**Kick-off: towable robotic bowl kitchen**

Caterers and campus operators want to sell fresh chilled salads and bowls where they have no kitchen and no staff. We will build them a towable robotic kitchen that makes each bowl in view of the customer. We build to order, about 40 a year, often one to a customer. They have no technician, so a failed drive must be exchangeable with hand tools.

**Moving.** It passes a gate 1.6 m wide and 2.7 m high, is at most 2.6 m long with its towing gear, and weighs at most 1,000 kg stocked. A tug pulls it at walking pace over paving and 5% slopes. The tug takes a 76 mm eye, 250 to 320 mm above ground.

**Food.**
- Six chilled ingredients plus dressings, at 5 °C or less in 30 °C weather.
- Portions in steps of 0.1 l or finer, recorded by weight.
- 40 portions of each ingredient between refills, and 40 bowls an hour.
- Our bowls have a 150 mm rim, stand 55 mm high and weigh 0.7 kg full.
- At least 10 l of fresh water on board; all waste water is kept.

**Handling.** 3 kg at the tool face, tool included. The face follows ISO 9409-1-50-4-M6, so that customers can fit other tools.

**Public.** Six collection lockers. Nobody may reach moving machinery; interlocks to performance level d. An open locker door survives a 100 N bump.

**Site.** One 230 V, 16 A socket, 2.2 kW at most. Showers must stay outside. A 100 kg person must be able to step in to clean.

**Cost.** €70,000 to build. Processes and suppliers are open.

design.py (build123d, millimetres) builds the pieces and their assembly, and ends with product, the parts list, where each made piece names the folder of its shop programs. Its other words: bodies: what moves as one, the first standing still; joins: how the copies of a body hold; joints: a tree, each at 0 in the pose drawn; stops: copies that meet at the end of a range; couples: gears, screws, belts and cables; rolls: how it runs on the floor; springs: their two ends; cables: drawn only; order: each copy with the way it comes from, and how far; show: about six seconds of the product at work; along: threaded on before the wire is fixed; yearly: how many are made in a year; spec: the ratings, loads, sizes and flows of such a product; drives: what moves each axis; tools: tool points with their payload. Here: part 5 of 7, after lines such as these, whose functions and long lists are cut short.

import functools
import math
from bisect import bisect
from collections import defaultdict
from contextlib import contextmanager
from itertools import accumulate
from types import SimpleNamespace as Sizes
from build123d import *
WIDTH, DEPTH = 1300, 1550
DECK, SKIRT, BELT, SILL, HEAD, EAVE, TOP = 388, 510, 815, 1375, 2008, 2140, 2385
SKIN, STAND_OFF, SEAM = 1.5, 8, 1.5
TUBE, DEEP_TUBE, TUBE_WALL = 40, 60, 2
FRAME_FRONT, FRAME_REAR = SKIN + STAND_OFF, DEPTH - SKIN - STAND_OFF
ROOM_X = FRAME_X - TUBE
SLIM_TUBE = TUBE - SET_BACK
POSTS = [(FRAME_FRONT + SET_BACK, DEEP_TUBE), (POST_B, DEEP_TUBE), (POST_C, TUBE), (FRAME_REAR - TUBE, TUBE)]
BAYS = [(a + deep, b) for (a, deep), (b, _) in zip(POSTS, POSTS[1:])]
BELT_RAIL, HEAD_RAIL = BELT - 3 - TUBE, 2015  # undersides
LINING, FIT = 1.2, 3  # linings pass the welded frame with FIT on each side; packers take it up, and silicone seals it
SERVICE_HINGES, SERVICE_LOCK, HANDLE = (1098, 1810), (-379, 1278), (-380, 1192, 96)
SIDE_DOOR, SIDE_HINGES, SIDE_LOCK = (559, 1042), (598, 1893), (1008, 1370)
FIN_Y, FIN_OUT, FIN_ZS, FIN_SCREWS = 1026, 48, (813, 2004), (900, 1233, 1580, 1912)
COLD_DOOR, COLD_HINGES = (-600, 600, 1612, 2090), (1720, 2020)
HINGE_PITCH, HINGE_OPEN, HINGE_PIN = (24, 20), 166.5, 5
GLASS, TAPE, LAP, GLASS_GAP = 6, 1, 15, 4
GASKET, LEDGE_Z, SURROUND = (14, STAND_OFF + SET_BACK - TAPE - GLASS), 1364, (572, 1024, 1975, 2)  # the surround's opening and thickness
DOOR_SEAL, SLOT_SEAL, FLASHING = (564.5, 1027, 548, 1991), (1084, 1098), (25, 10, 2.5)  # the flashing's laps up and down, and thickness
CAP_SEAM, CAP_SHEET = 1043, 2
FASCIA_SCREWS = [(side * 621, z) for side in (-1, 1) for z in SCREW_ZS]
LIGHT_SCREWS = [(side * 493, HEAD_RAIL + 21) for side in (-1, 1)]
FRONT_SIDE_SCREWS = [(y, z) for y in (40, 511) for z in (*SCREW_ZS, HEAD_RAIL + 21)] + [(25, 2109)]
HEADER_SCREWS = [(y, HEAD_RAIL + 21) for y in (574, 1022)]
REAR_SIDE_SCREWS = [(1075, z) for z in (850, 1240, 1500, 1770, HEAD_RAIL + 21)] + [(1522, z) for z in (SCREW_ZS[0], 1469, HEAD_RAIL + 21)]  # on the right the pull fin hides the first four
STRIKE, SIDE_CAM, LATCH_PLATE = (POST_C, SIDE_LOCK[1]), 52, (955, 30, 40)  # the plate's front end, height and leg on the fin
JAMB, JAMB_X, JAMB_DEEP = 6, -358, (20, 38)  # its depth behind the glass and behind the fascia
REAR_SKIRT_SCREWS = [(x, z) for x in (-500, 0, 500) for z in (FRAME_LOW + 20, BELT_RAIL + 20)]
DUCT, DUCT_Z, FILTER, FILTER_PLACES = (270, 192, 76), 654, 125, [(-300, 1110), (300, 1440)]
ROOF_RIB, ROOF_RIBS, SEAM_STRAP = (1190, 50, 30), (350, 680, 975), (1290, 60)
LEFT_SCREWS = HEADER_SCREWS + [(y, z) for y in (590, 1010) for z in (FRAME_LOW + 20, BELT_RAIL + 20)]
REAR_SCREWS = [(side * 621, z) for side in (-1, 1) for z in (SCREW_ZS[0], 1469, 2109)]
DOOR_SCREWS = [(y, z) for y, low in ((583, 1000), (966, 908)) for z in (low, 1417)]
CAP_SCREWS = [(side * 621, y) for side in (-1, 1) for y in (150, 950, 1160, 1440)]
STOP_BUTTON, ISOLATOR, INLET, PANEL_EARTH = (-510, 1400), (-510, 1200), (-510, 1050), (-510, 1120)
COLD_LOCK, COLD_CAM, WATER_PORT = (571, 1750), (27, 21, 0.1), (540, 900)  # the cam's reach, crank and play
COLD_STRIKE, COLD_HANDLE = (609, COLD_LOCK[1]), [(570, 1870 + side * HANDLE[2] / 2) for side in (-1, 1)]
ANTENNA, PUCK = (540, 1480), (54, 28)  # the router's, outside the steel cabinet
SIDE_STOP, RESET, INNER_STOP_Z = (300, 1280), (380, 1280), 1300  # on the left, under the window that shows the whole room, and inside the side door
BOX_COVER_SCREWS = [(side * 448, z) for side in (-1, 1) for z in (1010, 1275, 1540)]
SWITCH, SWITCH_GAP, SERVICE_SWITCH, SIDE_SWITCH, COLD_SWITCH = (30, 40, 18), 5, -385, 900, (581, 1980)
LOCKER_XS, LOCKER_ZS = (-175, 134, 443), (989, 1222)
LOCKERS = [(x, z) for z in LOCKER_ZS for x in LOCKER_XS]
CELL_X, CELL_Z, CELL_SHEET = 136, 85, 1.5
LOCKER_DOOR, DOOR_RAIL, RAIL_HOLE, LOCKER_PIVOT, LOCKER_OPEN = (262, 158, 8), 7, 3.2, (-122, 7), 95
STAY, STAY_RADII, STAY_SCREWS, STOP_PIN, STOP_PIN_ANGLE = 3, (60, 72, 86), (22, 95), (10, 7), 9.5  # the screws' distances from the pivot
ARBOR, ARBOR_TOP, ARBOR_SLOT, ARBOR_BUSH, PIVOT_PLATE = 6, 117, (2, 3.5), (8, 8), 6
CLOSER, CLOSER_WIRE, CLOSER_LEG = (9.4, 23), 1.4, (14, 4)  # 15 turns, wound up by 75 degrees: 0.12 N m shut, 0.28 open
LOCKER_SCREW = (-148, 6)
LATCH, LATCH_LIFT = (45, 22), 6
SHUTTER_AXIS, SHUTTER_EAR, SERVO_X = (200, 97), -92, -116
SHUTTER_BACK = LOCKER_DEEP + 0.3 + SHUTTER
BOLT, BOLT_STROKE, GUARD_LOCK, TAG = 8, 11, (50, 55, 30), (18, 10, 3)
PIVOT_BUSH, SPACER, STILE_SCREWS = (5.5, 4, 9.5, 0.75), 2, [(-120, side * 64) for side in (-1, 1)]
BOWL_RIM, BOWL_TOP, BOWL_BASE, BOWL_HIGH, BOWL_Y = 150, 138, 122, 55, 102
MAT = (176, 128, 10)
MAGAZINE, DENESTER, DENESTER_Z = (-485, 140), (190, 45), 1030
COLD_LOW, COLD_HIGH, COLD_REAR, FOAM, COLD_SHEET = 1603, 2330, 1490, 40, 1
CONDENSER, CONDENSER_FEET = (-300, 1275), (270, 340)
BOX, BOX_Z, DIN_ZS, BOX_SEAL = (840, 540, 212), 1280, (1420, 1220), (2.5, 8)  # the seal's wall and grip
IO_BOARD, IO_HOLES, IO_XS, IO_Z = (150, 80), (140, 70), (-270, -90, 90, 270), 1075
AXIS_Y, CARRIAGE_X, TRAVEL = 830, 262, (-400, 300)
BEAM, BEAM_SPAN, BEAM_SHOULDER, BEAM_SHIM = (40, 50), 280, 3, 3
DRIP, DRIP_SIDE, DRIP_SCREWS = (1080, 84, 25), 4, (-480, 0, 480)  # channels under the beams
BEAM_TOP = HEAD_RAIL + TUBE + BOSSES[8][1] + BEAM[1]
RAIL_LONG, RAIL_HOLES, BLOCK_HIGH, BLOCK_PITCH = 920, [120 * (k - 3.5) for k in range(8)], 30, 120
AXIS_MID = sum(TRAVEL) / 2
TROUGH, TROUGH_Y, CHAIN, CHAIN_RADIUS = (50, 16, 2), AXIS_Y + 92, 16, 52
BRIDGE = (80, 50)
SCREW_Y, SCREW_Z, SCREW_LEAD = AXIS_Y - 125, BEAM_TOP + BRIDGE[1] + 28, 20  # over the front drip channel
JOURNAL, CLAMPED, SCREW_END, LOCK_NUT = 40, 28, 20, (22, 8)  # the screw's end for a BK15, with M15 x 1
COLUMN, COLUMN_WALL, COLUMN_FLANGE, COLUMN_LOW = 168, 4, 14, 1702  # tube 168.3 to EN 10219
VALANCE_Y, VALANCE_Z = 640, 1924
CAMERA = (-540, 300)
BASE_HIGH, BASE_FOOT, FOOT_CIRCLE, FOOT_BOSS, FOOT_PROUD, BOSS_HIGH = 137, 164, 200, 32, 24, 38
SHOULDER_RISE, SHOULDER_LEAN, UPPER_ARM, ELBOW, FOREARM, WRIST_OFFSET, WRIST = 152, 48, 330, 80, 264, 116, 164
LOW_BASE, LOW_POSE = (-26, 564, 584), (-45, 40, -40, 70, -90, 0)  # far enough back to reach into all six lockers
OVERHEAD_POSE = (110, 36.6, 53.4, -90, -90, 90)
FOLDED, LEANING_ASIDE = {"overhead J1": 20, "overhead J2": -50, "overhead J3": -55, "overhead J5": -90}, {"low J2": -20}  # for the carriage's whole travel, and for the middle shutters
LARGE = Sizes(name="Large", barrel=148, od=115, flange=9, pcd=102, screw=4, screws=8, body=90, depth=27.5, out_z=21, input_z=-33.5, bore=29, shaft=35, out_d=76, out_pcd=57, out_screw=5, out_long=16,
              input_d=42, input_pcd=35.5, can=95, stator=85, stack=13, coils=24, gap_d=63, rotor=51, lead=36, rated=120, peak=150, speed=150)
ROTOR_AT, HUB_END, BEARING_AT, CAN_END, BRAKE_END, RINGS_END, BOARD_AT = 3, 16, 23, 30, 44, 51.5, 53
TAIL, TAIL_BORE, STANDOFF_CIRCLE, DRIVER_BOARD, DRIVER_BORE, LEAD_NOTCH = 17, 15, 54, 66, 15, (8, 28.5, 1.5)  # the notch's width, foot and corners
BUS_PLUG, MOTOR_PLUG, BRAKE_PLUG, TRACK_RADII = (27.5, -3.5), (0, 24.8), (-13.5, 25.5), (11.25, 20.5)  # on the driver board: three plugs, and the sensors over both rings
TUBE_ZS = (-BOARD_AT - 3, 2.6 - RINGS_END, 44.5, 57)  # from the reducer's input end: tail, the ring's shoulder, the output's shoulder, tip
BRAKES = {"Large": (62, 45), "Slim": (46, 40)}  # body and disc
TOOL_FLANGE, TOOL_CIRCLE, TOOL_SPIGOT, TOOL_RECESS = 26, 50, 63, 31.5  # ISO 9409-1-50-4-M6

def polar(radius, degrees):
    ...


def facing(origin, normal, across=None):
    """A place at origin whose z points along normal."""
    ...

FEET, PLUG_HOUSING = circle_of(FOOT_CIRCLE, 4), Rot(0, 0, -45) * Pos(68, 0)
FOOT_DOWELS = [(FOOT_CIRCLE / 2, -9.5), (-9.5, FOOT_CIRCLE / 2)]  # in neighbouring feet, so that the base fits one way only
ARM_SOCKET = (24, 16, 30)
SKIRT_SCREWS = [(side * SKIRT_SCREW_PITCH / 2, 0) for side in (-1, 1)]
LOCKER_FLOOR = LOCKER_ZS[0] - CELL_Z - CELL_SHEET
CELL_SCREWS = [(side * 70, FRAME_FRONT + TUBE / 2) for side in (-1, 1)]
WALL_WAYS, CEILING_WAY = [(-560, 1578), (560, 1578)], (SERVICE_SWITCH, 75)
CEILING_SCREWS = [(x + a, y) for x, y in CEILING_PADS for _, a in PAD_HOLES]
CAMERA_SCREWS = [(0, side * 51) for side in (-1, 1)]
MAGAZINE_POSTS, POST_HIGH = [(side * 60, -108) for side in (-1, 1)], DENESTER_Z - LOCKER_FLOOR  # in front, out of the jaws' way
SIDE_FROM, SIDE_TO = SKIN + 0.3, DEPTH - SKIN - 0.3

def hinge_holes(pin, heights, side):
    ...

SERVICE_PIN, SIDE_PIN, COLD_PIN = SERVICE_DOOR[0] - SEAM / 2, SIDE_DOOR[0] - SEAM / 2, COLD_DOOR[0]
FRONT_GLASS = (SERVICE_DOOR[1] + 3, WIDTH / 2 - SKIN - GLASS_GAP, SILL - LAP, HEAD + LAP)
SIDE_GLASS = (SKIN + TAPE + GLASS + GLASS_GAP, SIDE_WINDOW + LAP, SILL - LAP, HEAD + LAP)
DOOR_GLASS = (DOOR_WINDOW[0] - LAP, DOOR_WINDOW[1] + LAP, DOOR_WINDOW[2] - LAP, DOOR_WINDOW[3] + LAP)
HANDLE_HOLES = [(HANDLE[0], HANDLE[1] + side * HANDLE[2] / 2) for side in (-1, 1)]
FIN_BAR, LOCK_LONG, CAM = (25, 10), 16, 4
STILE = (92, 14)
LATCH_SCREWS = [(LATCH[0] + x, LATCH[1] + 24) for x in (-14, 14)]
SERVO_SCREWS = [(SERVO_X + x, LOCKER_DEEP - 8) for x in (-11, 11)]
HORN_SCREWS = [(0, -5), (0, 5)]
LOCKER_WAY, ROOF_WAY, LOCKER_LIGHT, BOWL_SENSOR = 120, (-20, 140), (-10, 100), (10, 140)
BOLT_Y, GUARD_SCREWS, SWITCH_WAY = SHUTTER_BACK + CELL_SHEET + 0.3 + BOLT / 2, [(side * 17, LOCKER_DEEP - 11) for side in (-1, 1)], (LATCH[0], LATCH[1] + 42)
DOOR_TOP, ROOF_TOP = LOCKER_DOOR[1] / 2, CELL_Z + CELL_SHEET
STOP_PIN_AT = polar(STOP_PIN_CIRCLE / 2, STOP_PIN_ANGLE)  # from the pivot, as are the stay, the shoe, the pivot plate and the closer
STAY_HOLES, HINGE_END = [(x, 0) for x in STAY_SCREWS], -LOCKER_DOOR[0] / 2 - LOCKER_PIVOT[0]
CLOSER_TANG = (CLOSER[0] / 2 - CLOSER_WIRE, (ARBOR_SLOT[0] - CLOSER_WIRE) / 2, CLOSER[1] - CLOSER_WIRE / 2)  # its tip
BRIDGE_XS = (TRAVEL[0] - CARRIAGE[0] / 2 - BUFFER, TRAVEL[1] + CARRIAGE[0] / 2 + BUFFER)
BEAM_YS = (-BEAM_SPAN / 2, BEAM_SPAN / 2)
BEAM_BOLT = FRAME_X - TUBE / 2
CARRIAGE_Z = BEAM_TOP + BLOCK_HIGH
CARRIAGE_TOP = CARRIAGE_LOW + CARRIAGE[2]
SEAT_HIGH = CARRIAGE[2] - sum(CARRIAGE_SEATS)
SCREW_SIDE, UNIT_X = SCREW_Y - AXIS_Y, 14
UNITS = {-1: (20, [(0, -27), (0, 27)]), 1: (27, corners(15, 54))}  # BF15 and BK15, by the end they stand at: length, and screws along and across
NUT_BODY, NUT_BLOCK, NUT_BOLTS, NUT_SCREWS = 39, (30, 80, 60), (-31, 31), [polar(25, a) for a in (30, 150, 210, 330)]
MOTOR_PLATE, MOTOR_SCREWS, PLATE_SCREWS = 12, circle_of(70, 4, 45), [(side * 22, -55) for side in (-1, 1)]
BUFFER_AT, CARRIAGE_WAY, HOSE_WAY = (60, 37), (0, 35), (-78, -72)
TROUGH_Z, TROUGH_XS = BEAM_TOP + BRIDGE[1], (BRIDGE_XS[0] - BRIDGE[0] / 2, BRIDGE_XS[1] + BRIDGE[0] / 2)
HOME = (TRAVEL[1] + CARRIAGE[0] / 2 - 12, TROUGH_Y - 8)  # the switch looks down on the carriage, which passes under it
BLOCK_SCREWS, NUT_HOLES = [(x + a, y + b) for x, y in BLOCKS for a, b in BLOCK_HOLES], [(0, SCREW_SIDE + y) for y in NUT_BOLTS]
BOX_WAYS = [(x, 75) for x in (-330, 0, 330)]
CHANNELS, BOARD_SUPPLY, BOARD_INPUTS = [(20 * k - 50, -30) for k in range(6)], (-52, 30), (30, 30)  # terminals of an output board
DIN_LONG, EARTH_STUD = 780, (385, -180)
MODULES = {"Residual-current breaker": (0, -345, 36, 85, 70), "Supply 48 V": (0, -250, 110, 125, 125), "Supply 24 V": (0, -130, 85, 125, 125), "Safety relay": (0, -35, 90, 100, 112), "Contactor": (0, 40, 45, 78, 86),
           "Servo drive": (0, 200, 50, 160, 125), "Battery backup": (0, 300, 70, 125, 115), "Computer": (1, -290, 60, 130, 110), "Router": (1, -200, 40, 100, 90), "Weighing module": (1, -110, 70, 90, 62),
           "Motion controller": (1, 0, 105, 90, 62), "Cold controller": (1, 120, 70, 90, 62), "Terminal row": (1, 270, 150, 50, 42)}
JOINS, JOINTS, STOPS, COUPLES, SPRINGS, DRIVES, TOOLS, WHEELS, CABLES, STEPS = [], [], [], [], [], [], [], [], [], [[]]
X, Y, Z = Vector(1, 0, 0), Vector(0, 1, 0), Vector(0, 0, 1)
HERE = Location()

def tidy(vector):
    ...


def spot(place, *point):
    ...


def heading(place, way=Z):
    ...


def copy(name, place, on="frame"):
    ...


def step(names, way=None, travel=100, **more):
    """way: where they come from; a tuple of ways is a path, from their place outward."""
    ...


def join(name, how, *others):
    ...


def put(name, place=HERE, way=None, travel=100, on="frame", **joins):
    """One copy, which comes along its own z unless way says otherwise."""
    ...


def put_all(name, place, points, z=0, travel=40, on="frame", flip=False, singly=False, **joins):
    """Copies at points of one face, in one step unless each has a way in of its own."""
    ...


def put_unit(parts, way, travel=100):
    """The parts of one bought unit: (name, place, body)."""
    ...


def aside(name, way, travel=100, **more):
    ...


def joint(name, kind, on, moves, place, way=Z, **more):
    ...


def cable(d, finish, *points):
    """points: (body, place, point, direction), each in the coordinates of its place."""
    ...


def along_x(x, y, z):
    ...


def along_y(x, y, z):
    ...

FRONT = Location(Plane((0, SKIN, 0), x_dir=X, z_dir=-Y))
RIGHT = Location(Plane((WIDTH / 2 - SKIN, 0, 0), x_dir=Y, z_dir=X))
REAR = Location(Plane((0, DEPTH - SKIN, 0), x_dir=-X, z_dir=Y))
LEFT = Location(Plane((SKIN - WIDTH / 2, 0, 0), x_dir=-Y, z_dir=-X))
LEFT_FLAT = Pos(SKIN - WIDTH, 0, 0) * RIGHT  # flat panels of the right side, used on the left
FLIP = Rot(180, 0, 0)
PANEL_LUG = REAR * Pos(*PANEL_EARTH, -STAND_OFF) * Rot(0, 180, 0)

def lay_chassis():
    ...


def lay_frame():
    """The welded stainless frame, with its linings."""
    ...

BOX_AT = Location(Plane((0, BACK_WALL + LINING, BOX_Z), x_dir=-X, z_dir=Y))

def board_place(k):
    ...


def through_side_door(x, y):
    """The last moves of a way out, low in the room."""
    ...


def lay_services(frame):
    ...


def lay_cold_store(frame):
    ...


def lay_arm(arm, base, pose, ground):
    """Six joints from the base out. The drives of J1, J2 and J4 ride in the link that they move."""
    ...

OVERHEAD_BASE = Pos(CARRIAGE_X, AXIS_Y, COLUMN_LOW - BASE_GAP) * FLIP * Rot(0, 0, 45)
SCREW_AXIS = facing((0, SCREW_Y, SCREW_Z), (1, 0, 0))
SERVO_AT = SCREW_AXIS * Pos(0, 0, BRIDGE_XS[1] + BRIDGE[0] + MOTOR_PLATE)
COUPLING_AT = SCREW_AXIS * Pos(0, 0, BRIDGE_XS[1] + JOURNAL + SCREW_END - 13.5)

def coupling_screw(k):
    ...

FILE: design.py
def lay_overhead_axis():
    top, deck = Pos(0, AXIS_Y, BEAM_TOP), Pos(CARRIAGE_X, AXIS_Y, CARRIAGE_Z)
    put_all("Beam shim", top, [(side * BEAM_BOLT, y) for side in (-1, 1) for y in BEAM_YS], -BEAM[1])
    for y in BEAM_YS:
        put("Axis beam", top * Pos(0, y), (Z * 5, X * 1400))
    put_all("Cap screw M8x60", top, [(side * BEAM_BOLT, y) for side in (-1, 1) for y in BEAM_YS], travel=70, singly=True)
    for y, turn in zip(BEAM_YS, (0, 180)):
        under = top * Pos(0, y, BEAM_SHOULDER - BEAM[1] - LINING) * Rot(0, 0, turn)
        put("Drip channel", under, (Z * -100, Y * -1100))
        put_all("Button screw M6x12", under, [(x, 0) for x in DRIP_SCREWS], travel=120, flip=True, singly=True)
    put("Idle bridge", top * Pos(BRIDGE_XS[0], 0))
    put("Drive bridge", top * Pos(BRIDGE_XS[1], 0))
    put_all("Cap screw M8x60", top, [(x + side * BRIDGE[0] / 2, y) for side, x in zip((-1, 1), BRIDGE_XS) for y in BEAM_YS], BRIDGE[1], 70)
    for y in BEAM_YS:
        put_unit([("Profile rail", top * Pos(AXIS_MID, y), "frame")] + [("Rail block", top * Pos(CARRIAGE_X + side * BLOCK_PITCH / 2, y), "carriage") for side in (-1, 1)], Z)
        put_all("Cap screw M5x20", top * Pos(AXIS_MID, y), [(x, 0) for x in RAIL_HOLES], 9)
    buffers = [put("Rubber buffer", top * facing((x, *BUFFER_AT), (side, 0, 0)), travel=30) for side, x in zip((1, -1), BRIDGE_XS)]
    with aside("column", Z, 500):
        carriage = put("Carriage plate", deck, on="carriage")
        column = put("Column", Pos(CARRIAGE_X, AXIS_Y), -Z, on="carriage", weld=carriage)
        flange = put("Column flange", OVERHEAD_BASE * Pos(0, 0, -FOOT_PROUD - COLUMN_FLANGE), on="carriage", weld=column)
        put("Chain bracket", Pos(CARRIAGE_X, 0), on="carriage", weld=carriage)
        put_all("Foot dowel", OVERHEAD_BASE, FOOT_DOWELS, -FOOT_PROUD - 10, on="carriage", press=flange)
        put("Carriage sleeve", deck * Pos(*CARRIAGE_WAY, CARRIAGE_TOP - CARRIAGE_Z), travel=30, on="carriage", glue=carriage)
    put_all("Cap screw M5x20", deck, BLOCK_SCREWS, SEAT_HIGH, on="carriage")
    nut_at = SCREW_AXIS * Pos(0, 0, CARRIAGE_X + NUT_BLOCK[0] / 2)
    units = [SCREW_AXIS * Pos(0, 0, x + side * UNIT_X) for side, x in zip((-1, 1), BRIDGE_XS)]
    with aside("ball screw", Z):
        screw, nut = put_unit([("Ball screw", SCREW_AXIS, "ball screw"), ("Ball nut", nut_at, "carriage")], None)
        put("Nut block", nut_at, -X, 850, "carriage")
        put_all("Cap screw M5x20", nut_at, NUT_SCREWS, 10, on="carriage")
        put("Floating bearing unit", units[0], -X)
        put_unit([("Fixed bearing unit", units[1], "frame"), ("Fixed bearing rings", units[1], "ball screw")], X)
        put("Screw lock nut", SCREW_AXIS * Pos(0, 0, BRIDGE_XS[1] + CLAMPED), on="ball screw")
        put("Coupling", COUPLING_AT, on="ball screw")
        coupling_screw(0)
    put_all("Cap screw M6x70", deck, NUT_HOLES, SEAT_HIGH + NUT_BLOCK[2], 80, "carriage")
    put_all("Cap screw M6x45", HERE, [(x + side * UNIT_X + a, SCREW_Y + y) for side, x in zip((-1, 1), BRIDGE_XS) for a, y in UNITS[side][1]], SCREW_Z + 5, 60)
    with aside("trough", (Z * 12, Y * 50, Z * 300)):
        trough = put("Chain trough", Pos(0, 0, TROUGH_Z))
        put("Weld boss M8", Pos(*HOME, TROUGH_Z + TROUGH[2]), weld=trough)
    put_all("Button screw M6x12", HERE, [(x, TROUGH_Y) for x in TROUGH_XS], TROUGH_Z + TROUGH[2])
    put("Home switch, thread lock", Pos(*HOME, CARRIAGE_TOP + 2), travel=50)
    put("Motor plate", SERVO_AT * Pos(0, 0, -MOTOR_PLATE))
    put_all("Cap screw M6x25", SERVO_AT, PLATE_SCREWS)
    limits = [x - CARRIAGE_X for x in TRAVEL]
    joint("carriage", "slide", "frame", "carriage", deck, X, range=limits, after=FOLDED)
    joint("ball screw", "hinge", "frame", "ball screw", SCREW_AXIS)
    STOPS.extend({"joint": "carriage", "at": at, "between": [carriage, buffer]} for at, buffer in zip(limits, buffers))
    COUPLES.append({"follows": "ball screw", "drive": "carriage", "ratio": -360 / SCREW_LEAD, "between": [screw, nut], "unit": True})


def lay_servo():
    drive = put_unit([("Servo motor", SERVO_AT, "frame"), ("Servo motor shaft", SERVO_AT, "ball screw")], X, 200)
    put_all("Cap screw M5x16", SERVO_AT, MOTOR_SCREWS, 8, 200)
    coupling_screw(1)
    DRIVES.append({"joint": "carriage", "by": drive, "rated": 350, "peak": 1000, "speed": 500, "brake": True})


def guard_lock(locker, cell, way_out=()):
    guard, under = f"{locker} guard", cell * Pos(0, 0, -CELL_Z - CELL_SHEET)
    locking = put_unit([("Guard lock", under, "frame"), ("Guard bolt", under * Pos(0, BOLT_Y), guard)], (Z * -12, Y * 80, *way_out))
    put_all("Button screw M4x8, thread lock", cell, GUARD_SCREWS, -CELL_Z, 15)
    joint(guard, "slide", "frame", guard, under * Pos(0, BOLT_Y), -Z, range=[0, BOLT_STROKE])
    DRIVES.append({"joint": guard, "by": locking, "rated": 5, "peak": 10, "speed": 100})


def door_pivots(door, pivot, floor, pivot_plate):
    """Shoe, stay, stop pin and closer of one locker door."""
    put("Pivot bush", pivot * Pos(0, 0, -CELL_Z), travel=20, press=floor)
    put("Door spacer", pivot * Pos(0, 0, -DOOR_TOP - STAY - SPACER), travel=20, on=door)
    with aside(f"{door} shoe", (Z * 14, Y * -60)):
        shoe = put("Door shoe", pivot * Pos(0, 0, -DOOR_TOP - STAY), on=door)
        put("Locating pin", pivot * Pos(0, 0, -DOOR_TOP) * FLIP, on=door, press=shoe)
    top = pivot * Pos(0, 0, ROOF_TOP + PIVOT_PLATE)
    put("Arbor bush", top, travel=12, press=pivot_plate)
    pin = put("Stop pin, thread lock", pivot * Pos(*STOP_PIN_AT, CELL_Z) * FLIP, travel=20)
    with aside(f"{door} stay", (Z * -50, Y * -150), turn={"at": spot(pivot, 0, 0, 0), "axis": [0, 0, -1], "angle": 40}):
        stay = put("Door stay", pivot * Pos(0, 0, DOOR_TOP), on=door)
        put("Door arbor", pivot * Pos(0, 0, DOOR_TOP), on=door, weld=stay)
    closer = put("Door closer", top, (Z * 25, Y * -30))
    SPRINGS.append({"copy": closer, "from": ["frame", spot(top, *CLOSER_LEG, -3)], "to": [door, spot(top, *CLOSER_TANG)]})
    STOPS.append({"joint": door, "at": LOCKER_OPEN, "between": [stay, pin]})


def lay_lockers():
    for column, x in enumerate(LOCKER_XS):
        low, cells = Pos(x, 0, LOCKER_ZS[0]), []
        with aside(f"locker column {column + 1}", -Y, 230):
            left = put("Locker left wall", low)
            plates = [put(name, Pos(x, 0, z + rise), X, weld=left) for z in LOCKER_ZS for name, rise in (("Locker floor", -CELL_Z - CELL_SHEET), ("Locker roof", CELL_Z))]
            right = put("Locker right wall", low, X, weld=plates)
            put_all("Weld boss M6", facing((x + LOCKER_SCREW[0], SKIN + CELL_SHEET, LOCKER_SCREW[1]), (0, 1, 0), (-1, 0, 0)), [(0, z) for z in LOCKER_ZS], weld=left)
            pivot_plates = [put("Pivot plate", Pos(x, 0, z) * Pos(*LOCKER_PIVOT, ROOF_TOP), -Y, weld=sheet) for z, sheet in zip(LOCKER_ZS, plates[1::2])]
            for side, wall in ((-1, left), (1, right)):
                put("Small grommet", low * facing((side * CELL_X, LOCKER_WAY, CELL_Z + 30), (side, 0, 0)), snap=wall)
            for row, z in reversed(list(enumerate(LOCKER_ZS))):
                name, cell, floor, roof_plate = f"locker {3 * row + column + 1}", Pos(x, 0, z), *plates[2 * row:2 * row + 2]
                bolt, flap, roof_top = f"{name} latch", f"{name} shutter", cell * Pos(0, 0, CELL_Z + CELL_SHEET)
                put("Small grommet", cell * Pos(*ROOF_WAY, CELL_Z), (Z * 12, Y * 100), snap=roof_plate)
                put("Locker switch", cell * Pos(0, 0, CELL_Z), (Z * -8, Y * 160), glue=roof_plate)
                door_pivots(f"{name} door", cell * Pos(*LOCKER_PIVOT), floor, pivot_plates[row])
                put("Locker light", cell * Pos(*LOCKER_LIGHT, CELL_Z) * FLIP, Y, glue=roof_plate)
                put("Bowl sensor", cell * Pos(*BOWL_SENSOR, CELL_Z) * FLIP, Y, glue=roof_plate)
                latch = put_unit([("Latch solenoid", roof_top, "frame"), ("Latch bolt", roof_top * Pos(*LATCH), bolt)], (Z * 14, Y * -80))
                axis = cell * Pos(0, *SHUTTER_AXIS)
                horn = axis * facing((SHUTTER_EAR, 0, 0), (1, 0, 0))
                servo = put_unit([("Shutter servo", cell, "frame"), ("Shutter servo horn", horn, flap)], Y)
                put_all("Button screw M3x6, thread lock", cell, LATCH_SCREWS + SERVO_SCREWS, CELL_Z, 15, flip=True)
                with aside(flap, (Z * -2, Y * 50)):
                    carrier = put("Shutter carrier", axis, on=flap)
                    pane = put("Shutter", cell * facing((0, SHUTTER_BACK, 0), (0, -1, 0)), on=flap, glue=carrier)
                    angle = put("Shutter stiffener", cell, Y, on=flap, glue=pane)
                    put("Safety tag", cell * facing((-16, SHUTTER_BACK + CELL_SHEET, 1 + TAG[1] / 2 - CELL_Z), (0, 1, 0)), on=flap, glue=angle)
                put_all("Button screw M3x6, thread lock", horn, HORN_SCREWS, CELL_SHEET, 15, flap)
                put("Shoulder screw", axis * facing((CELL_X + CELL_SHEET + 0.1, 0, 0), (1, 0, 0)), travel=20, on=flap)
                put("Nut M3", axis * facing((CELL_X - 1 - CELL_SHEET, 0, 0), (-1, 0, 0)), travel=12, on=flap)
                if row:
                    guard_lock(name, cell)
                joint(bolt, "slide", "frame", bolt, roof_top * Pos(*LATCH), range=[0, LATCH_LIFT])
                joint(flap, "hinge", "frame", flap, axis, X, range=[0, 90], after={f"{name} guard": BOLT_STROKE} | (LEANING_ASIDE if column == 1 else {}))
                DRIVES.extend([{"joint": bolt, "by": latch, "rated": 5, "peak": 10, "speed": 100}, {"joint": flap, "by": servo, "rated": 1, "peak": 2, "speed": 180}])
                cells.append((f"{name} door", cell, floor, bolt, latch[1]))
        put_all("Tapping screw", low, CELL_SCREWS, -CELL_Z, 20)
        guard_lock(f"locker {column + 1}", low, (Z * -180, *through_side_door(x, BOLT_Y + 80)))
        for door, cell, floor, bolt, catch in cells:
            mat = put("Locker mat", cell * Pos(0, 0, -CELL_Z), (Z * 8, Y * -200), glue=floor)
            put("Bowl", cell * Pos(0, BOWL_Y, MAT[2] - CELL_Z), (Z * 5, Y * -200), rests=mat)
            with aside(door, -Y, 60, aside={catch: [0, 0, LATCH_LIFT]}):
                leaf = put("Locker door", cell * facing((0, LOCKER_PIVOT[1] + LOCKER_DOOR[2] / 2, 0), (0, -1, 0)), on=door)
                pane = put("Locker pane", cell * facing((0, STILE[1], 0), (0, -1, 0)), Y, on=door, glue=leaf)
                face = cell * facing((0, LOCKER_PIVOT[1] - LOCKER_DOOR[2] / 2, 0), (0, -1, 0))
                put_all("Countersunk screw M3x16", face, STILE_SCREWS, on=door)
                put_all("Nut M3", face, STILE_SCREWS, -LOCKER_DOOR[2] - 3, on=door, flip=True)
                keeper = put("Latch keeper", cell, Y, on=door, glue=pane)
                put("Door pull", cell, -Y, on=door, glue=[pane, leaf])
                put("Safety tag", cell * facing((LATCH[0], LATCH[1] + 15, 68), (0, 1, 0)), on=door, glue=keeper)
            for side, turn in ((-1, HERE), (1, FLIP)):
                put_all("Security screw, thread lock", cell * Pos(*LOCKER_PIVOT, side * (DOOR_TOP - DOOR_RAIL)) * turn, STAY_HOLES, travel=20, on=door)
            joint(door, "hinge", "frame", door, cell * Pos(*LOCKER_PIVOT), -Z, range=[0, LOCKER_OPEN], after={bolt: LATCH_LIFT}, holds_by="hand")  # its closer swings it back
            STOPS.append({"joint": door, "at": 0, "between": [pane, right]})


ACTUATOR_ZS, SWITCH_BACK = (HEAD - 14 - SWITCH[1] / 2, SURROUND[2] - SWITCH_GAP - SWITCH[1] / 2), 2 * SWITCH[2] + SWITCH_GAP
SWITCH_PLACES = FRONT * Pos(SERVICE_SWITCH, HEAD_RAIL - LINING - SWITCH[1] / 2, -GLASS - SWITCH_BACK), RIGHT * Pos(SIDE_SWITCH, HEAD_RAIL - SWITCH[1] / 2, -STAND_OFF - SURROUND[3] - SWITCH[2])
COLD_SWITCH_AT, INNER_STOP = REAR * Pos(ROOM_X - SWITCH[0] / 2, COLD_SWITCH[1], -SWITCH_BACK), facing((BEAM_BOLT - 2, BAYS[1][0], INNER_STOP_Z), (0, 1, 0))


def hang(door, face, pin, heights, screw, **more):
    """Two hinges with their screws, and the door's joint."""
    for z in heights:
        at = face * Pos(pin, z, SKIN)
        put_unit([("Hinge fixed leaf", at, "frame"), ("Hinge moving leaf", at, door)], heading(at))
        fixed = put_all("Button screw M4x12, thread lock", face, hinge_holes(pin, [z], -1), SKIN + 4)
        moving = put_all(screw, face, hinge_holes(pin, [z], 1), SKIN + 4, on=door)
    joint(door, "hinge", "frame", door, at * Pos(0, 0, HINGE_PIN), -Y, range=[0, HINGE_OPEN], holds_by="hand", **more)
    STOPS.append({"joint": door, "at": HINGE_OPEN, "between": [moving[0], fixed[0]]})


def lock(door, at):
    name = f"{door} lock"
    barrel, plug = put_unit([("Lock barrel", at, door), ("Lock plug", at, name)], heading(at))
    put("Panel nut M19", at * Pos(0, 0, -SKIN), heading(at, -Z), on=door)
    joint(name, "hinge", door, name, at, range=[0, 90], holds_by=[plug, barrel])
    STOPS.extend({"joint": name, "at": a, "between": [plug, barrel]} for a in (0, 90))
    return {name: 90}


def lock_cam(door, at, way, screw_way, cam="Lock cam"):
    put(cam, at, way, on=f"{door} lock")
    put("Cam screw, thread lock", at * Pos(0, 0, -LOCK_LONG - CAM) * FLIP, screw_way, on=f"{door} lock")


def setting_blocks(face, limits, skin, on="frame"):
    left, right, low, _ = limits
    for share in (0.25, 0.75):
        put("Setting block", face * Pos(left + share * (right - left), low, -GLASS), heading(face, -Z), 30, on, glue=skin)


def glaze(face, name, limits, shift, skin, on="frame"):
    """A pane on two blocks, with its glazing tape."""
    left, right, low, high = limits
    setting_blocks(face * Pos(shift, 0), limits, skin, on)
    tape = put(f"{name} tape", face * Pos(shift + (left + right) / 2, (low + high) / 2) * Rot(0, 0, 180 * (shift < 0)), heading(face, -Z), 30, on, glue=skin)
    return put(f"{name} glass", face * Pos(shift, 0), heading(face, -Z), 30, on, glue=tape)


def lay_side_skins(hand, face, flat, side, posts):
    put("Glazing gasket", face * Pos(side * (POSTS[0][0] + 12) - GASKET[0] / 2, 0), glue=posts[0])
    with aside(f"{hand.lower()} window", X * side):
        skin = put(f"{hand} window panel", flat)
        glass = glaze(face, "Side", SIDE_GLASS, 0 if side > 0 else -SIDE_GLASS[0] - SIDE_GLASS[1], skin)
        put("Ledge seal", face * Pos(side * (BAYS[0][0] + FIT + SIDE_GLASS[1]) / 2, 0), X * -side, glue=glass)
        for name, (y, z) in (("Stop button", SIDE_STOP), ("Reset button", RESET)) * (side < 0):
            put(name, face * Pos(-y, z, SKIN))
            put("Panel nut M22", face * Pos(-y, z), X)
    put("Rear side panel", flat, X * side)
    put("Door header" if side > 0 else "Left middle panel", flat, X * side)
    put_all("Panel screw", face, [(side * y, z) for y, z in FRONT_SIDE_SCREWS + REAR_SIDE_SCREWS + [STRIKE] + (HEADER_SCREWS if side > 0 else LEFT_SCREWS)], SKIN)

def lay_skins(frame, cold_wall):
    rear_bay = (SIDE_DOOR[1] + SEAM + SIDE_TO) / 2
    put("Post seal", RIGHT, glue=frame.posts[1][2])
    put("Post seal", LEFT * Pos(-sum(SLOT_SEAL), 0), glue=frame.posts[-1][2])
    put("Side door seal", RIGHT * Pos(0, 0, -STAND_OFF), glue=frame.surround)
    for name, face in (("Front skirt", FRONT), ("Right skirt", RIGHT), ("Left skirt", LEFT), ("Rear side skirt", RIGHT * Pos(rear_bay, 0)), ("Rear side skirt", LEFT * Pos(-rear_bay, 0))):
        put(name, face)
    with aside("rear skirt", Y):
        skirt_panel = put("Rear skirt", REAR)
        put("Condenser duct", REAR * Pos(-CONDENSER[0], DUCT_Z, -DUCT[2]), -Y, weld=skirt_panel)
    put_all("Panel screw", REAR, REAR_SKIRT_SCREWS, SKIN)
    rails = [along_x(0, FRAME_FRONT + TUBE / 2, 0)] + [along_y(side * BEAM_BOLT, sum(BAYS[k]) / 2, 0) for side in (-1, 1) for k in (0, 2)]
    put_all("Tapping screw", HERE, [spot(rail, x, 0, 0)[:2] for rail in rails for x, _ in SKIRT_SCREWS], BELT - SEAM, 20, singly=True)
    put("Fascia light", Pos(0, FRAME_FRONT + 20, HEAD_RAIL + TUBE), -Y, glue=frame.rail_at(0, FRAME_FRONT + 20, HEAD_RAIL))
    locker_rail = frame.rail_at(0, FRAME_FRONT + 20, LOCKER_FLOOR - TUBE)
    put("Service door seal", HERE, -Y, glue=[frame.posts[-1][0], locker_rail])
    put("Fascia seal", HERE, -Y, glue=[locker_rail, frame.posts[1][0]])
    put("Glazing gasket", FRONT * Pos(ROOM_X + SLIM_TUBE - 4.5 - GASKET[0], 0), glue=frame.posts[1][0])
    with aside("front", -Y):
        fascia = put("Locker fascia", FRONT)
        setting_blocks(FRONT, FRONT_GLASS, fascia)
        low = put("Front tape", FRONT * Pos(0, FRONT_GLASS[2]), Y, glue=fascia)
        glass = put("Front glass", FRONT, Y, glue=low)
        high = put("Front tape", FRONT * Pos(0, FRONT_GLASS[3] - LAP + 1), glue=glass)
        light = put("Light fascia", FRONT, glue=high)
        tape = put("Diffuser tape", FRONT, Y, glue=light)
        put("Diffuser", FRONT * Pos(0, 0, -TAPE - 3), Y, glue=tape)
        jamb = put("Door jamb", facing((JAMB_X, 0, 0), (1, 0, 0)), Y, glue=[fascia, light])
        put("Glazing gasket", FRONT * Pos(JAMB_X + JAMB, 0), Y, glue=[jamb, glass])
    put_all("Panel screw", FRONT, FASCIA_SCREWS + LIGHT_SCREWS, SKIN)
    put_all("Long panel screw", FRONT, [(x + LOCKER_SCREW[0], z + LOCKER_SCREW[1]) for x, z in LOCKERS], SKIN)
    put("Hinge stile", FRONT, glue=[frame.pads[SILL + 40], frame.pads[HEAD - 40]])
    put("Corner seal", HERE, X, glue=glass)
    lay_side_skins("Right", RIGHT, RIGHT, 1, frame.posts[1])

    door = "service door"
    with aside(door, -Y):
        put("Service door plate", FRONT, on=door)
        unlocked = lock(door, FRONT * Pos(*SERVICE_LOCK, SKIN))
        pane = put("Service door pane", FRONT * Pos(0, 0, -GLASS), Y, on=door)
        put("Switch actuator", FRONT * Pos(SERVICE_SWITCH, ACTUATOR_ZS[0], -GLASS - SWITCH[2]), Y, on=door, glue=pane)
        put("Pull handle", FRONT * Pos(*HANDLE[:2], SKIN), on=door)
        put_all("Cap screw M4x16", FRONT, HANDLE_HOLES, -GLASS, on=door, flip=True)
        x = SERVICE_PIN + HINGE_PITCH[0] / 2
        put("Hinge shim", FRONT * Pos(x, SERVICE_HINGES[1]), on=door)
        for z in SERVICE_HINGES:
            put("Tapped pad", FRONT * Pos(x, z, -GLASS - STAND_OFF), Y, on=door)
    hang(door, FRONT, SERVICE_PIN, SERVICE_HINGES, "Button screw M4x20", after=unlocked)
    STOPS.append({"joint": door, "at": 0, "between": [pane, jamb]})
    lock_cam(door, FRONT * Pos(*SERVICE_LOCK, SKIN), (Y * 5.5, Z * 30, X * -35, Y * 75, Z * 130, X * -370), (Y * 80, Z * 160, X * -400))

    door = "side door"
    with aside(door, X):
        low = put("Side door skirt", RIGHT, on=door)
        stiles = [put(name, RIGHT * Pos(0, 0, -STAND_OFF), -X, on=door, weld=low) for name in ("Door hinge stile", "Door latch stile")]
        leaf = put("Side door leaf", RIGHT, on=door)
        join(bead := copy("Door seam seal", RIGHT, door), "glue", leaf, low)
        step([bead], in_place="poured")
        put("Pull bar", facing((WIDTH / 2, FIN_Y + 2 + FIN_BAR[1], 0), (0, -1, 0)), X, on=door, weld=leaf)
        put_all("Panel screw", RIGHT, DOOR_SCREWS, SKIN, on=door)
        fin = facing((WIDTH / 2, FIN_Y + 2, 0), (0, -1, 0))
        put("Pull fin", fin, X, on=door)
        put("Latch plate", RIGHT, X, on=door, glue=leaf)
        put_all("Button screw M4x8, thread lock", fin, [(14, z) for z in FIN_SCREWS], 2, 20, door)
        unlocked = lock(door, RIGHT * Pos(*SIDE_LOCK, SKIN))
        glaze(RIGHT, "Door", DOOR_GLASS, 0, leaf, door)
        put("Switch actuator", RIGHT * Pos(SIDE_SWITCH, ACTUATOR_ZS[1], -SWITCH[2]), -X, on=door, glue=leaf)
    hang(door, RIGHT, SIDE_PIN, SIDE_HINGES, "Button screw M4x12, thread lock", after=unlocked)
    STOPS.append({"joint": door, "at": 0, "between": [stiles[1], frame.surround]})
    from_above = (X * -30, Y * -110, X * -50, Z * 1200)
    lock_cam(door, RIGHT * Pos(*SIDE_LOCK, SKIN), from_above, from_above, "Side lock cam")

    lay_side_skins("Left", LEFT, LEFT_FLAT, -1, frame.posts[-1])
    door = "cold door"
    with aside(door, (Z * 29, Y * 100)):
        leaf = put("Cold door", REAR, on=door)
        unlocked = lock(door, REAR * Pos(*COLD_LOCK, SKIN))
        lock_cam(door, REAR * Pos(*COLD_LOCK, SKIN), -Y, -Y, "Cold lock cam")
        core = put("Cold door core", REAR, -Y, on=door, glue=leaf)
        gasket = put("Cold door gasket", REAR * Pos(0, 0, COLD_REAR + SKIN - DEPTH - 2), -Y, on=door, glue=core)
        put("Switch actuator", REAR * Pos(*COLD_SWITCH, -SWITCH[2]), -Y, on=door, glue=leaf)
        put("Pull handle", REAR * Pos(570, 1870, SKIN), on=door)
        put_all("Button screw M4x8, thread lock", REAR, COLD_HANDLE, on=door, flip=True)
        for z in COLD_HINGES:
            put("Tapped pad", REAR * Pos(COLD_PIN + HINGE_PITCH[0] / 2, z, -STAND_OFF), -Y, on=door)
    with aside("rear panel", Y):
        rear = put("Rear panel", REAR)
        put_all("Weld pad M6", REAR, [*BOX_COVER_SCREWS, PANEL_EARTH], flip=True, weld=rear)
        put("Earth lug", PANEL_LUG, travel=20)
        put("Button screw M6x8, thread lock", PANEL_LUG * Pos(0, 0, 1), travel=20)
        for name, point, thread in (("Stop button", STOP_BUTTON, 22), ("Isolator", ISOLATOR, 22), ("Mains inlet", INLET, 45), ("Water coupling", WATER_PORT, 22), ("Antenna", ANTENNA, 22)):
            put(name, REAR * Pos(*point, SKIN))
            put(f"Panel nut M{thread}", REAR * Pos(*point), -Y)
    put_all("Panel screw", REAR, [*REAR_SCREWS, COLD_STRIKE], SKIN)
    with aside("box cover", Y):
        cover = put("Box cover", REAR * Pos(0, 0, 2 * SKIN))
        put("Cover gasket", REAR * Pos(0, 0, SKIN), -Y, glue=cover)
        for name, point in zip(("Filter fan", "Outlet filter"), FILTER_PLACES):
            put(name, REAR * Pos(*point, 3 * SKIN), snap=cover)
    put_all("Long panel screw", REAR, BOX_COVER_SCREWS, 3 * SKIN)
    put("Eave flashing", travel=300, glue=[light, rear])
    put("Roof baffle", facing((0, SLOT_SEAL[1], 0), (0, -1, 0)), Z, 250, glue=[frame.posts[side][2] for side in (-1, 1)])
    underside = Pos(0, 0, TOP - CAP_SHEET)
    with aside("front cap", Z, 300):
        cap = put("Front cap", Pos(0, 0, TOP) * FLIP)
        put_all("Roof rib", underside, [(0, y) for y in ROOF_RIBS], flip=True, glue=cap)
        tape = put("Roof tape", underside * Pos(0, CAP_SEAM - 22), -Z, glue=cap)
        strap = put("Seam strap", underside * Pos(0, CAP_SEAM, -TAPE) * FLIP, glue=tape)
        put("Roof tape", underside * Pos(0, CAP_SEAM + 8), glue=strap)
        put("Seam seal", Pos(0, CAP_SEAM), Y, glue=cap)
    put("Rear cap", Pos(0, 0, TOP) * FLIP, Z, 300)
    put_all("Panel screw", HERE, CAP_SCREWS, TOP)
    hang(door, REAR, COLD_PIN, COLD_HINGES, "Button screw M4x12, thread lock", after=unlocked)
    STOPS.append({"joint": door, "at": 0, "between": [gasket, cold_wall]})


def lay_out():
    lay_chassis()
    with aside("frame", Z, 200):
        frame = lay_frame()
    lay_services(frame)
    cold_wall = lay_cold_store(frame)
    foot = Pos(*LOW_BASE)
    lay_overhead_axis()
    with aside("overhead arm", (Z * -60, Y * -100, X * 130, Y * -1100)):
        high = lay_arm("overhead", OVERHEAD_BASE, OVERHEAD_POSE, "carriage")
    put_all("Cap screw M8x65", OVERHEAD_BASE, FEET, BOSS_HIGH - 9, 85, "carriage", singly=True)
    with aside("low arm", (Z * 30, Y * -200, Z * 1900)):
        low = lay_arm("low", foot, LOW_POSE, "frame")
    for x, y in FEET:
        way = (Z * 85, Vector(x, y), *through_side_door(LOW_BASE[0] + 2 * x, LOW_BASE[1] + 2 * y)) if x > y else Z  # two lie under the arm
        put("Cap screw M8x65", foot * Pos(x, y, BOSS_HIGH - 9), way, 85)
    lay_servo()
    with aside("ceiling", (Z * -13, Y * -760)):
        ceiling = put("Ceiling")
        put("Work light", Pos(0, VALANCE_Y + 10, VALANCE_Z) * FLIP, glue=ceiling)
        under = Pos(*CAMERA, HEAD_RAIL - LINING) * FLIP
        put("Camera", under)
        put_all("Cap screw M4x16", under, CAMERA_SCREWS, 3)  # fitted dry, since the housing is ABS: the nuts' nylon rings lock them
        put_all("Nut M4", under, CAMERA_SCREWS, -LINING, 15, flip=True)
        put("Small grommet", Pos(*CEILING_WAY, HEAD_RAIL) * FLIP, snap=ceiling)
        put("Door switch", SWITCH_PLACES[0], -Z, glue=ceiling)
    put_all("Button screw M4x8, thread lock", HERE, CEILING_SCREWS, HEAD_RAIL - LINING, flip=True)
    put("Door switch", SWITCH_PLACES[1], -Z, glue=frame.rail_at(BEAM_BOLT, SIDE_SWITCH, HEAD_RAIL))
    put("Door switch", COLD_SWITCH_AT, Y, glue=frame.posts[-1][3])
    put("Inner stop button", INNER_STOP, glue=frame.posts[1][1])
    denester = put("Bowl denester", Pos(*MAGAZINE, DENESTER_Z), travel=300)
    put_all("Cap screw M6x16", Pos(*MAGAZINE, DENESTER_Z), MAGAZINE_POSTS, 6, 60)
    put("Bowl stack", Pos(*MAGAZINE, DENESTER_Z + 20 - (BOWL_HIGH - 3)), travel=320, rests=denester)
    lay_lockers()
    lay_skins(frame, cold_wall)
    return low, high


ARMS = lay_out()


# ================================================================ cables and hoses, but for the hoses on the arms
BLACK, GREY, ORANGE, YELLOW, EARTH, HOSE = "black rubber", "grey rubber", "orange plastic", "yellow plastic", "green plastic", "white plastic"
BEND = 3.2  # radius at a corner, in diameters
BUS, PLUG_HIGH, BUS_HEADER, MOTOR_HEADER = 4.5, 19, 10, 8
UPPER_DUCT, MIDDLE_DUCT, LOWER_DUCT, OVER_BOX, UNDER_FLOOR = 1520, 1312, 1135, 1578, 455
LANES = (-385, 143, 375), (-385, 69, 375)  # free ways past the upper and the lower rail, one for each grommet
BUNDLES = defaultdict(int)


def run(d, finish, *route):
    """A cable through corner points, each rounded; a body's name among them holds for the points after it."""
    on, points = "frame", []
    for item in route:
        if isinstance(item, str):
            on = item
        else:
            points.append((on, Vector(item)))
    legs = [b - a for (_, a), (_, b) in zip(points, points[1:])]
    through = [(*points[0], legs[0])]
    for (on, corner), before, after in zip(points[1:], legs, legs[1:]):
        reach = min(BEND * d * math.tan(math.radians(before.get_angle(after)) / 2), 0.49 * (before.length + after.length), 0.98 * before.length, 0.98 * after.length)
        through += [(on, corner - before.normalized() * reach, before), (on, corner + after.normalized() * reach, after)] if reach > 0.5 else [(on, corner, before)]
    through.append((*points[-1], legs[-1]))
    through = [a for a, b in zip(through, through[1:]) if (b[1] - a[1]).dot(a[2].normalized()) > 0.3] + through[-1:]
    CABLES.append({"d": d, "finish": finish, "through": [[on, [round(v, 2) + 0 for v in point], tidy(way.normalized())] for on, point, way in through]})


def bundled(name, d, *points):
    """The points of a common way, set off so that this cable lies beside those before it."""
    a, b = polar(0.55 * math.sqrt(BUNDLES[name]), 137.5 * len(CABLES))
    BUNDLES[name] += d * d
    return [Vector(point) + Vector(a, b, b) for point in points]


def in_box(x, z, depth):
    return Vector(spot(BOX_AT, x, z - BOX_Z, depth))


def terminal(name, side, along=0, depth=32):
    """A module's upper or lower terminals, and the duct in front of them."""
    rail, x, _, high, _ = MODULES[name]
    duct = (UPPER_DUCT, MIDDLE_DUCT, LOWER_DUCT)[rail + (side < 0)]
    return [in_box(x + along, DIN_ZS[rail] + side * high / 2, depth), in_box(x + along, duct, depth)]


def inner(name, along=0, depth=32):
    return terminal(name, 1 if MODULES[name][0] else -1, along, depth)


def board_terminal(k, point):
    return [Vector(spot(board_place(k), *point, z)) for z in (10, 45)]


def channel(n):
    return board_terminal(n // len(CHANNELS), CHANNELS[n % len(CHANNELS)])


def leave(start, side, grommet, d):
    """From a terminal along the ducts, and out of the box by a grommet above (side 1) or below."""
    x, depth = BOX_WAYS[grommet]
    here, last = start[-1].Z, UPPER_DUCT if side > 0 else LOWER_DUCT
    lane = LANES[side < 0][grommet]
    ducts = [in_box(x, here, depth)] if abs(here - last) < 1 or (side < 0 and here < last) else [in_box(lane, here, depth), in_box(lane, last, depth), in_box(x, last, depth)]
    return start + bundled((side, grommet), d, *ducts, in_box(x, OVER_BOX if side > 0 else 950, depth))


def through_wall(side, d):
    x = WALL_WAYS[side > 0][0]
    return bundled(("wall", side), d, (x, 1406, OVER_BOX), (x, 1285, OVER_BOX))


def riser(side, d, top):
    return through_wall(side, d) + bundled(("riser", side), d, (side * 575, 985, OVER_BOX), (side * 575, 985, min(top, 1985)), *[(side * 575, 928, top)] * (top > 1985))


def wire_arm(arm, feed):
    """The bus from board to board through the hollow joints, and each joint's motor and brake leads."""
    links, home = list(arm.on.values()), [arm.on[link] for link, *_ in arm.chain]
    board = [j.input_z - BOARD_AT for j in arm.size]
    seat = lambda n, *point: spot(arm.seat[n], *point)
    local = lambda link, *point: spot(arm.at[link], *point)

    def back(n, radius, angle, high):
        """A point over the back of a board."""
        return seat(n, *polar(radius, angle), board[n] - 1.6 - high)

    def plug(n, side, rise=7):
        return [home[n], *[seat(n, side * BUS_PLUG[0], -BUS_PLUG[1], board[n] - 1.6 - high) for high in (BUS_HEADER, PLUG_HIGH, PLUG_HIGH + rise)]]

    def hollow(n, side):
        """From a plug, in half a turn of slack, then through the joint and out of its hub."""
        slack = [back(n, radius, 90 - side * angle, PLUG_HIGH + 7) for radius, angle in ((21, 55), (16, -5), (11, -80))]
        return plug(n, side) + slack + [back(n, 0, 0, PLUG_HIGH + 2), seat(n, 0, 0, board[n]), arm.on[arm.chain[n][2]], seat(n, 0, 0, arm.size[n].input_z + TUBE_ZS[3] + 7)]

    def along(n, side):
        """From a plug, round the board's edge and along the link."""
        way = [back(n, radius, 90 - side * 62, high) for radius, high in ((DRIVER_BOARD / 2 - 3, PLUG_HIGH + 7), (DRIVER_BOARD / 2 - 3, 7), (DRIVER_BOARD / 2 + 5, -1), (DRIVER_BOARD / 2 + 5, -18))]
        return plug(n, side) + way + [seat(n, side * 64, 10, board[n] + 16)]

    def reverse(route):
        on, pairs = None, []
        for item in route:
            on, pairs = (item, pairs) if isinstance(item, str) else (on, pairs + [(on, item)])
        return [item for pair in reversed(pairs) for item in pair]

    socket = lambda x, z: spot(arm.at["Base"] * PLUG_HOUSING, x, 0, BASE_HIGH - 16 - z)
    run(BUS, ORANGE, *feed, socket(-30, 110), socket(0, 80), socket(0, ARM_SOCKET[2]))
    run(BUS, ORANGE, links[0], socket(-ARM_SOCKET[1] / 2, 22), socket(-68, 22), *reverse(hollow(0, 1)))
    run(BUS, ORANGE, *plug(0, -1, 20), local("Shoulder", SHOULDER_RISE, SHOULDER_LEAN, 20), *reverse(hollow(1, -1)))
    run(BUS, ORANGE, *along(1, 1), local("Upper arm", 190, 140, 12), *reverse(along(2, -1)))
    run(BUS, ORANGE, *hollow(2, 1), local("Elbow", 0, 0, 0), *reverse(hollow(3, 1)))
    run(BUS, ORANGE, *plug(3, -1, 25), *reverse(along(4, -1)))
    run(BUS, ORANGE, *hollow(4, 1), local("Wrist", 0, -20, 0), *reverse(plug(5, 1, 16)))
    run(BUS, ORANGE, *hollow(5, -1), local("Flange", 0, 0, TOOL_FLANGE + 6))
    run(3, BLACK, links[6], *[local("Flange", 0, y, TOOL_FLANGE + z) for y, z in ((10, 8.5), (20, 8.5), (20, 22), (10, 22))])
    for n, j in enumerate(arm.size):  # both leads pass the board's notch to their plugs on its back
        winding, past, top = j.input_z - ROTOR_AT - (j.stack + j.coils) / 2, LEAD_NOTCH[1] + 2.5, board[n] - 1.6 - PLUG_HIGH
        run(4, BLACK, home[n], *[seat(n, x, y, z) for x, y, z in ((0, -j.lead, winding), (0, -j.lead, j.input_z - CAN_END - 4), (0, -past, board[n] + 5), (0, -past, top + 14), (14, -past + 3, top + 6),
                                                                  (14, -MOTOR_PLUG[1], top - 7), (0, -MOTOR_PLUG[1], top - 7), (0, -MOTOR_PLUG[1], top), (0, -MOTOR_PLUG[1], board[n] - 1.6 - MOTOR_HEADER))])
        rim = BRAKES["Large" if j is LARGE else "Slim"][0] / 2
        run(1.6, BLACK, home[n], *[seat(n, x, y, z) for x, y, z in ((-5, -math.sqrt(rim ** 2 - 25), j.input_z - BRAKE_END + 3), (-3, -32.5, board[n] + 5), (-3, -32.5, board[n] - 17),
                                                                    (BRAKE_PLUG[0], -BRAKE_PLUG[1], board[n] - 17), (BRAKE_PLUG[0], -BRAKE_PLUG[1], board[n] - 9.6))])
    # The outside conduits are spares for the leads of other tools; they end on the castings
    wrist, forearm = (links[5], arm.at["Wrist"]), (links[4], arm.at["Forearm"])
    # The wrist's is 460 long and bows away from the forearm, so that it keeps a radius of four diameters as J5 turns
    cable(13, "#4a4a4c plastic", (*wrist, (119, -51, -14), (-0.6, -0.8, 0)), (*wrist, (76, -130, -4), (-0.35, -0.9, 0.25)), (*forearm, (220, -105, 52), (-0.7, -0.65, -0.3)),
          (*forearm, (165, -138, 25), (-0.9, -0.25, -0.35)), (*forearm, (75, -128, 4), (-0.8, 0.6, -0.1)), (*forearm, (20, -53, 0), (-0.35, 0.9, 0)))


def wire_box():
    rcbo, row = "Residual-current breaker", "Terminal row"
    for d, finish, a, b in (
            (6, BLACK, inner(rcbo, 8), inner(row, -60)), (6, BLACK, inner(row, -45, 40), inner("Supply 48 V", -35, 60)), (6, BLACK, inner(row, -30, 25), inner("Supply 24 V", -25, 45)), (6, BLACK, inner(row, -15), inner("Cold controller", 20)),
            (6, BLACK, inner(row, 15), inner("Servo drive", 10, 70)), (6, ORANGE, inner("Supply 48 V", 35, 80), inner("Contactor", -10, 70)), (6, ORANGE, terminal("Contactor", 1, 0), terminal("Contactor", 1, 55)),
            (5, BLACK, inner("Supply 24 V", 25, 95), inner("Battery backup", -15, 95)), (5, BLACK, inner("Battery backup", 20), inner(row, 0)), (3, BLACK, inner(row, 40, 20), inner("Computer", -15, 20)),
            (3, BLACK, inner(row, 48, 24), inner("Router", -10, 24)), (3, BLACK, inner(row, 56, 28), inner("Motion controller", -35, 28)), (3, BLACK, inner(row, 64, 32), inner("Safety relay", -6)),
            (3, GREY, inner("Safety relay", 0, 50), inner("Contactor", 10, 50)), (3, GREY, inner("Safety relay", 0, 60), inner("Contactor", 65, 60)), (3, GREY, inner("Safety relay", 0, 105), inner("Servo drive", -10, 105)),
            (3, GREY, inner("Safety relay", 20, 40), inner("Contactor", 16, 40)), (3, GREY, inner("Safety relay", 28, 24), inner("Contactor", 71, 24)), (3, GREY, inner("Safety relay", -30, 36), inner("Motion controller", -45, 36)),
            (5, BLACK, inner(row, 8, 36), inner("Contactor", 0, 30)), (5, BLACK, terminal("Contactor", 1, 12), terminal("Contactor", 1, 67)), (5, BLACK, inner("Contactor", 55, 30), inner(row, -52, 16)),
            (4, GREY, inner("Computer", 15, 80), inner("Router", 0, 80)), (4, GREY, inner("Router", 10, 58), inner("Motion controller", -15, 58)), (4, GREY, inner("Motion controller", 5, 50), inner("Weighing module", 0, 50)),
            (4, GREY, inner("Motion controller", 25, 42), inner("Servo drive", -15, 42))):
        run(d, finish, *a, *reversed(b))
    run(4, EARTH, terminal(row, -1, 68)[0], in_box(338, 1160, 32), in_box(EARTH_STUD[0], 1160, 12), in_box(EARTH_STUD[0], BOX_Z + EARTH_STUD[1] + 20, 12))
    for k in range(len(IO_XS)):
        run(5, BLACK, *terminal(row, -1, -60 + 14 * k, 40), *reversed(board_terminal(k, BOARD_SUPPLY)))
        run(4, GREY, *terminal("Motion controller", -1, -36 + 24 * k, 56), *reversed(board_terminal(k, BOARD_INPUTS)))
    rear = lambda point, dz, depth: Vector(spot(REAR, point[0], point[1] + dz, SKIN - depth))
    run(7, BLACK, rear(INLET, 0, 30), rear(INLET, 0, 80), rear(ISOLATOR, -5, 80), rear(ISOLATOR, -5, 45))
    run(7, BLACK, *leave(inner(rcbo, -8, 60), -1, 0, 7), (460, 1450, 950), (460, 1450, ISOLATOR[1] + 5), rear(ISOLATOR, 5, 100), rear(ISOLATOR, 5, 45))
    run(4, EARTH, *leave(terminal(row, -1, 56, 20), -1, 0, 4), (445, 1470, 950), (445, 1470, INLET[1] - 12), rear(INLET, -12, 80), rear(INLET, -12, 30))
    run(4, EARTH, *leave(terminal(row, -1, 44, 20), -1, 0, 4), (480, 1490, 950), (480, 1490, 1165), rear(PANEL_EARTH, 45, 12.5), rear(PANEL_EARTH, 20, 12.5))
    run(4, GREY, *leave(terminal("Safety relay", 1), 1, 0, 4), (460, 1450, OVER_BOX), (460, 1450, STOP_BUTTON[1]), rear(STOP_BUTTON, 0, 100), rear(STOP_BUTTON, 0, 40))
    run(3, BLACK, terminal(row, -1, 30, 36)[0], in_box(300, LOWER_DUCT + 20, 36), in_box(300, LOWER_DUCT + 20, 140), in_box(-200, LOWER_DUCT + 20, 140), rear(FILTER_PLACES[0], 20, 75), rear(FILTER_PLACES[0], 20, 52))
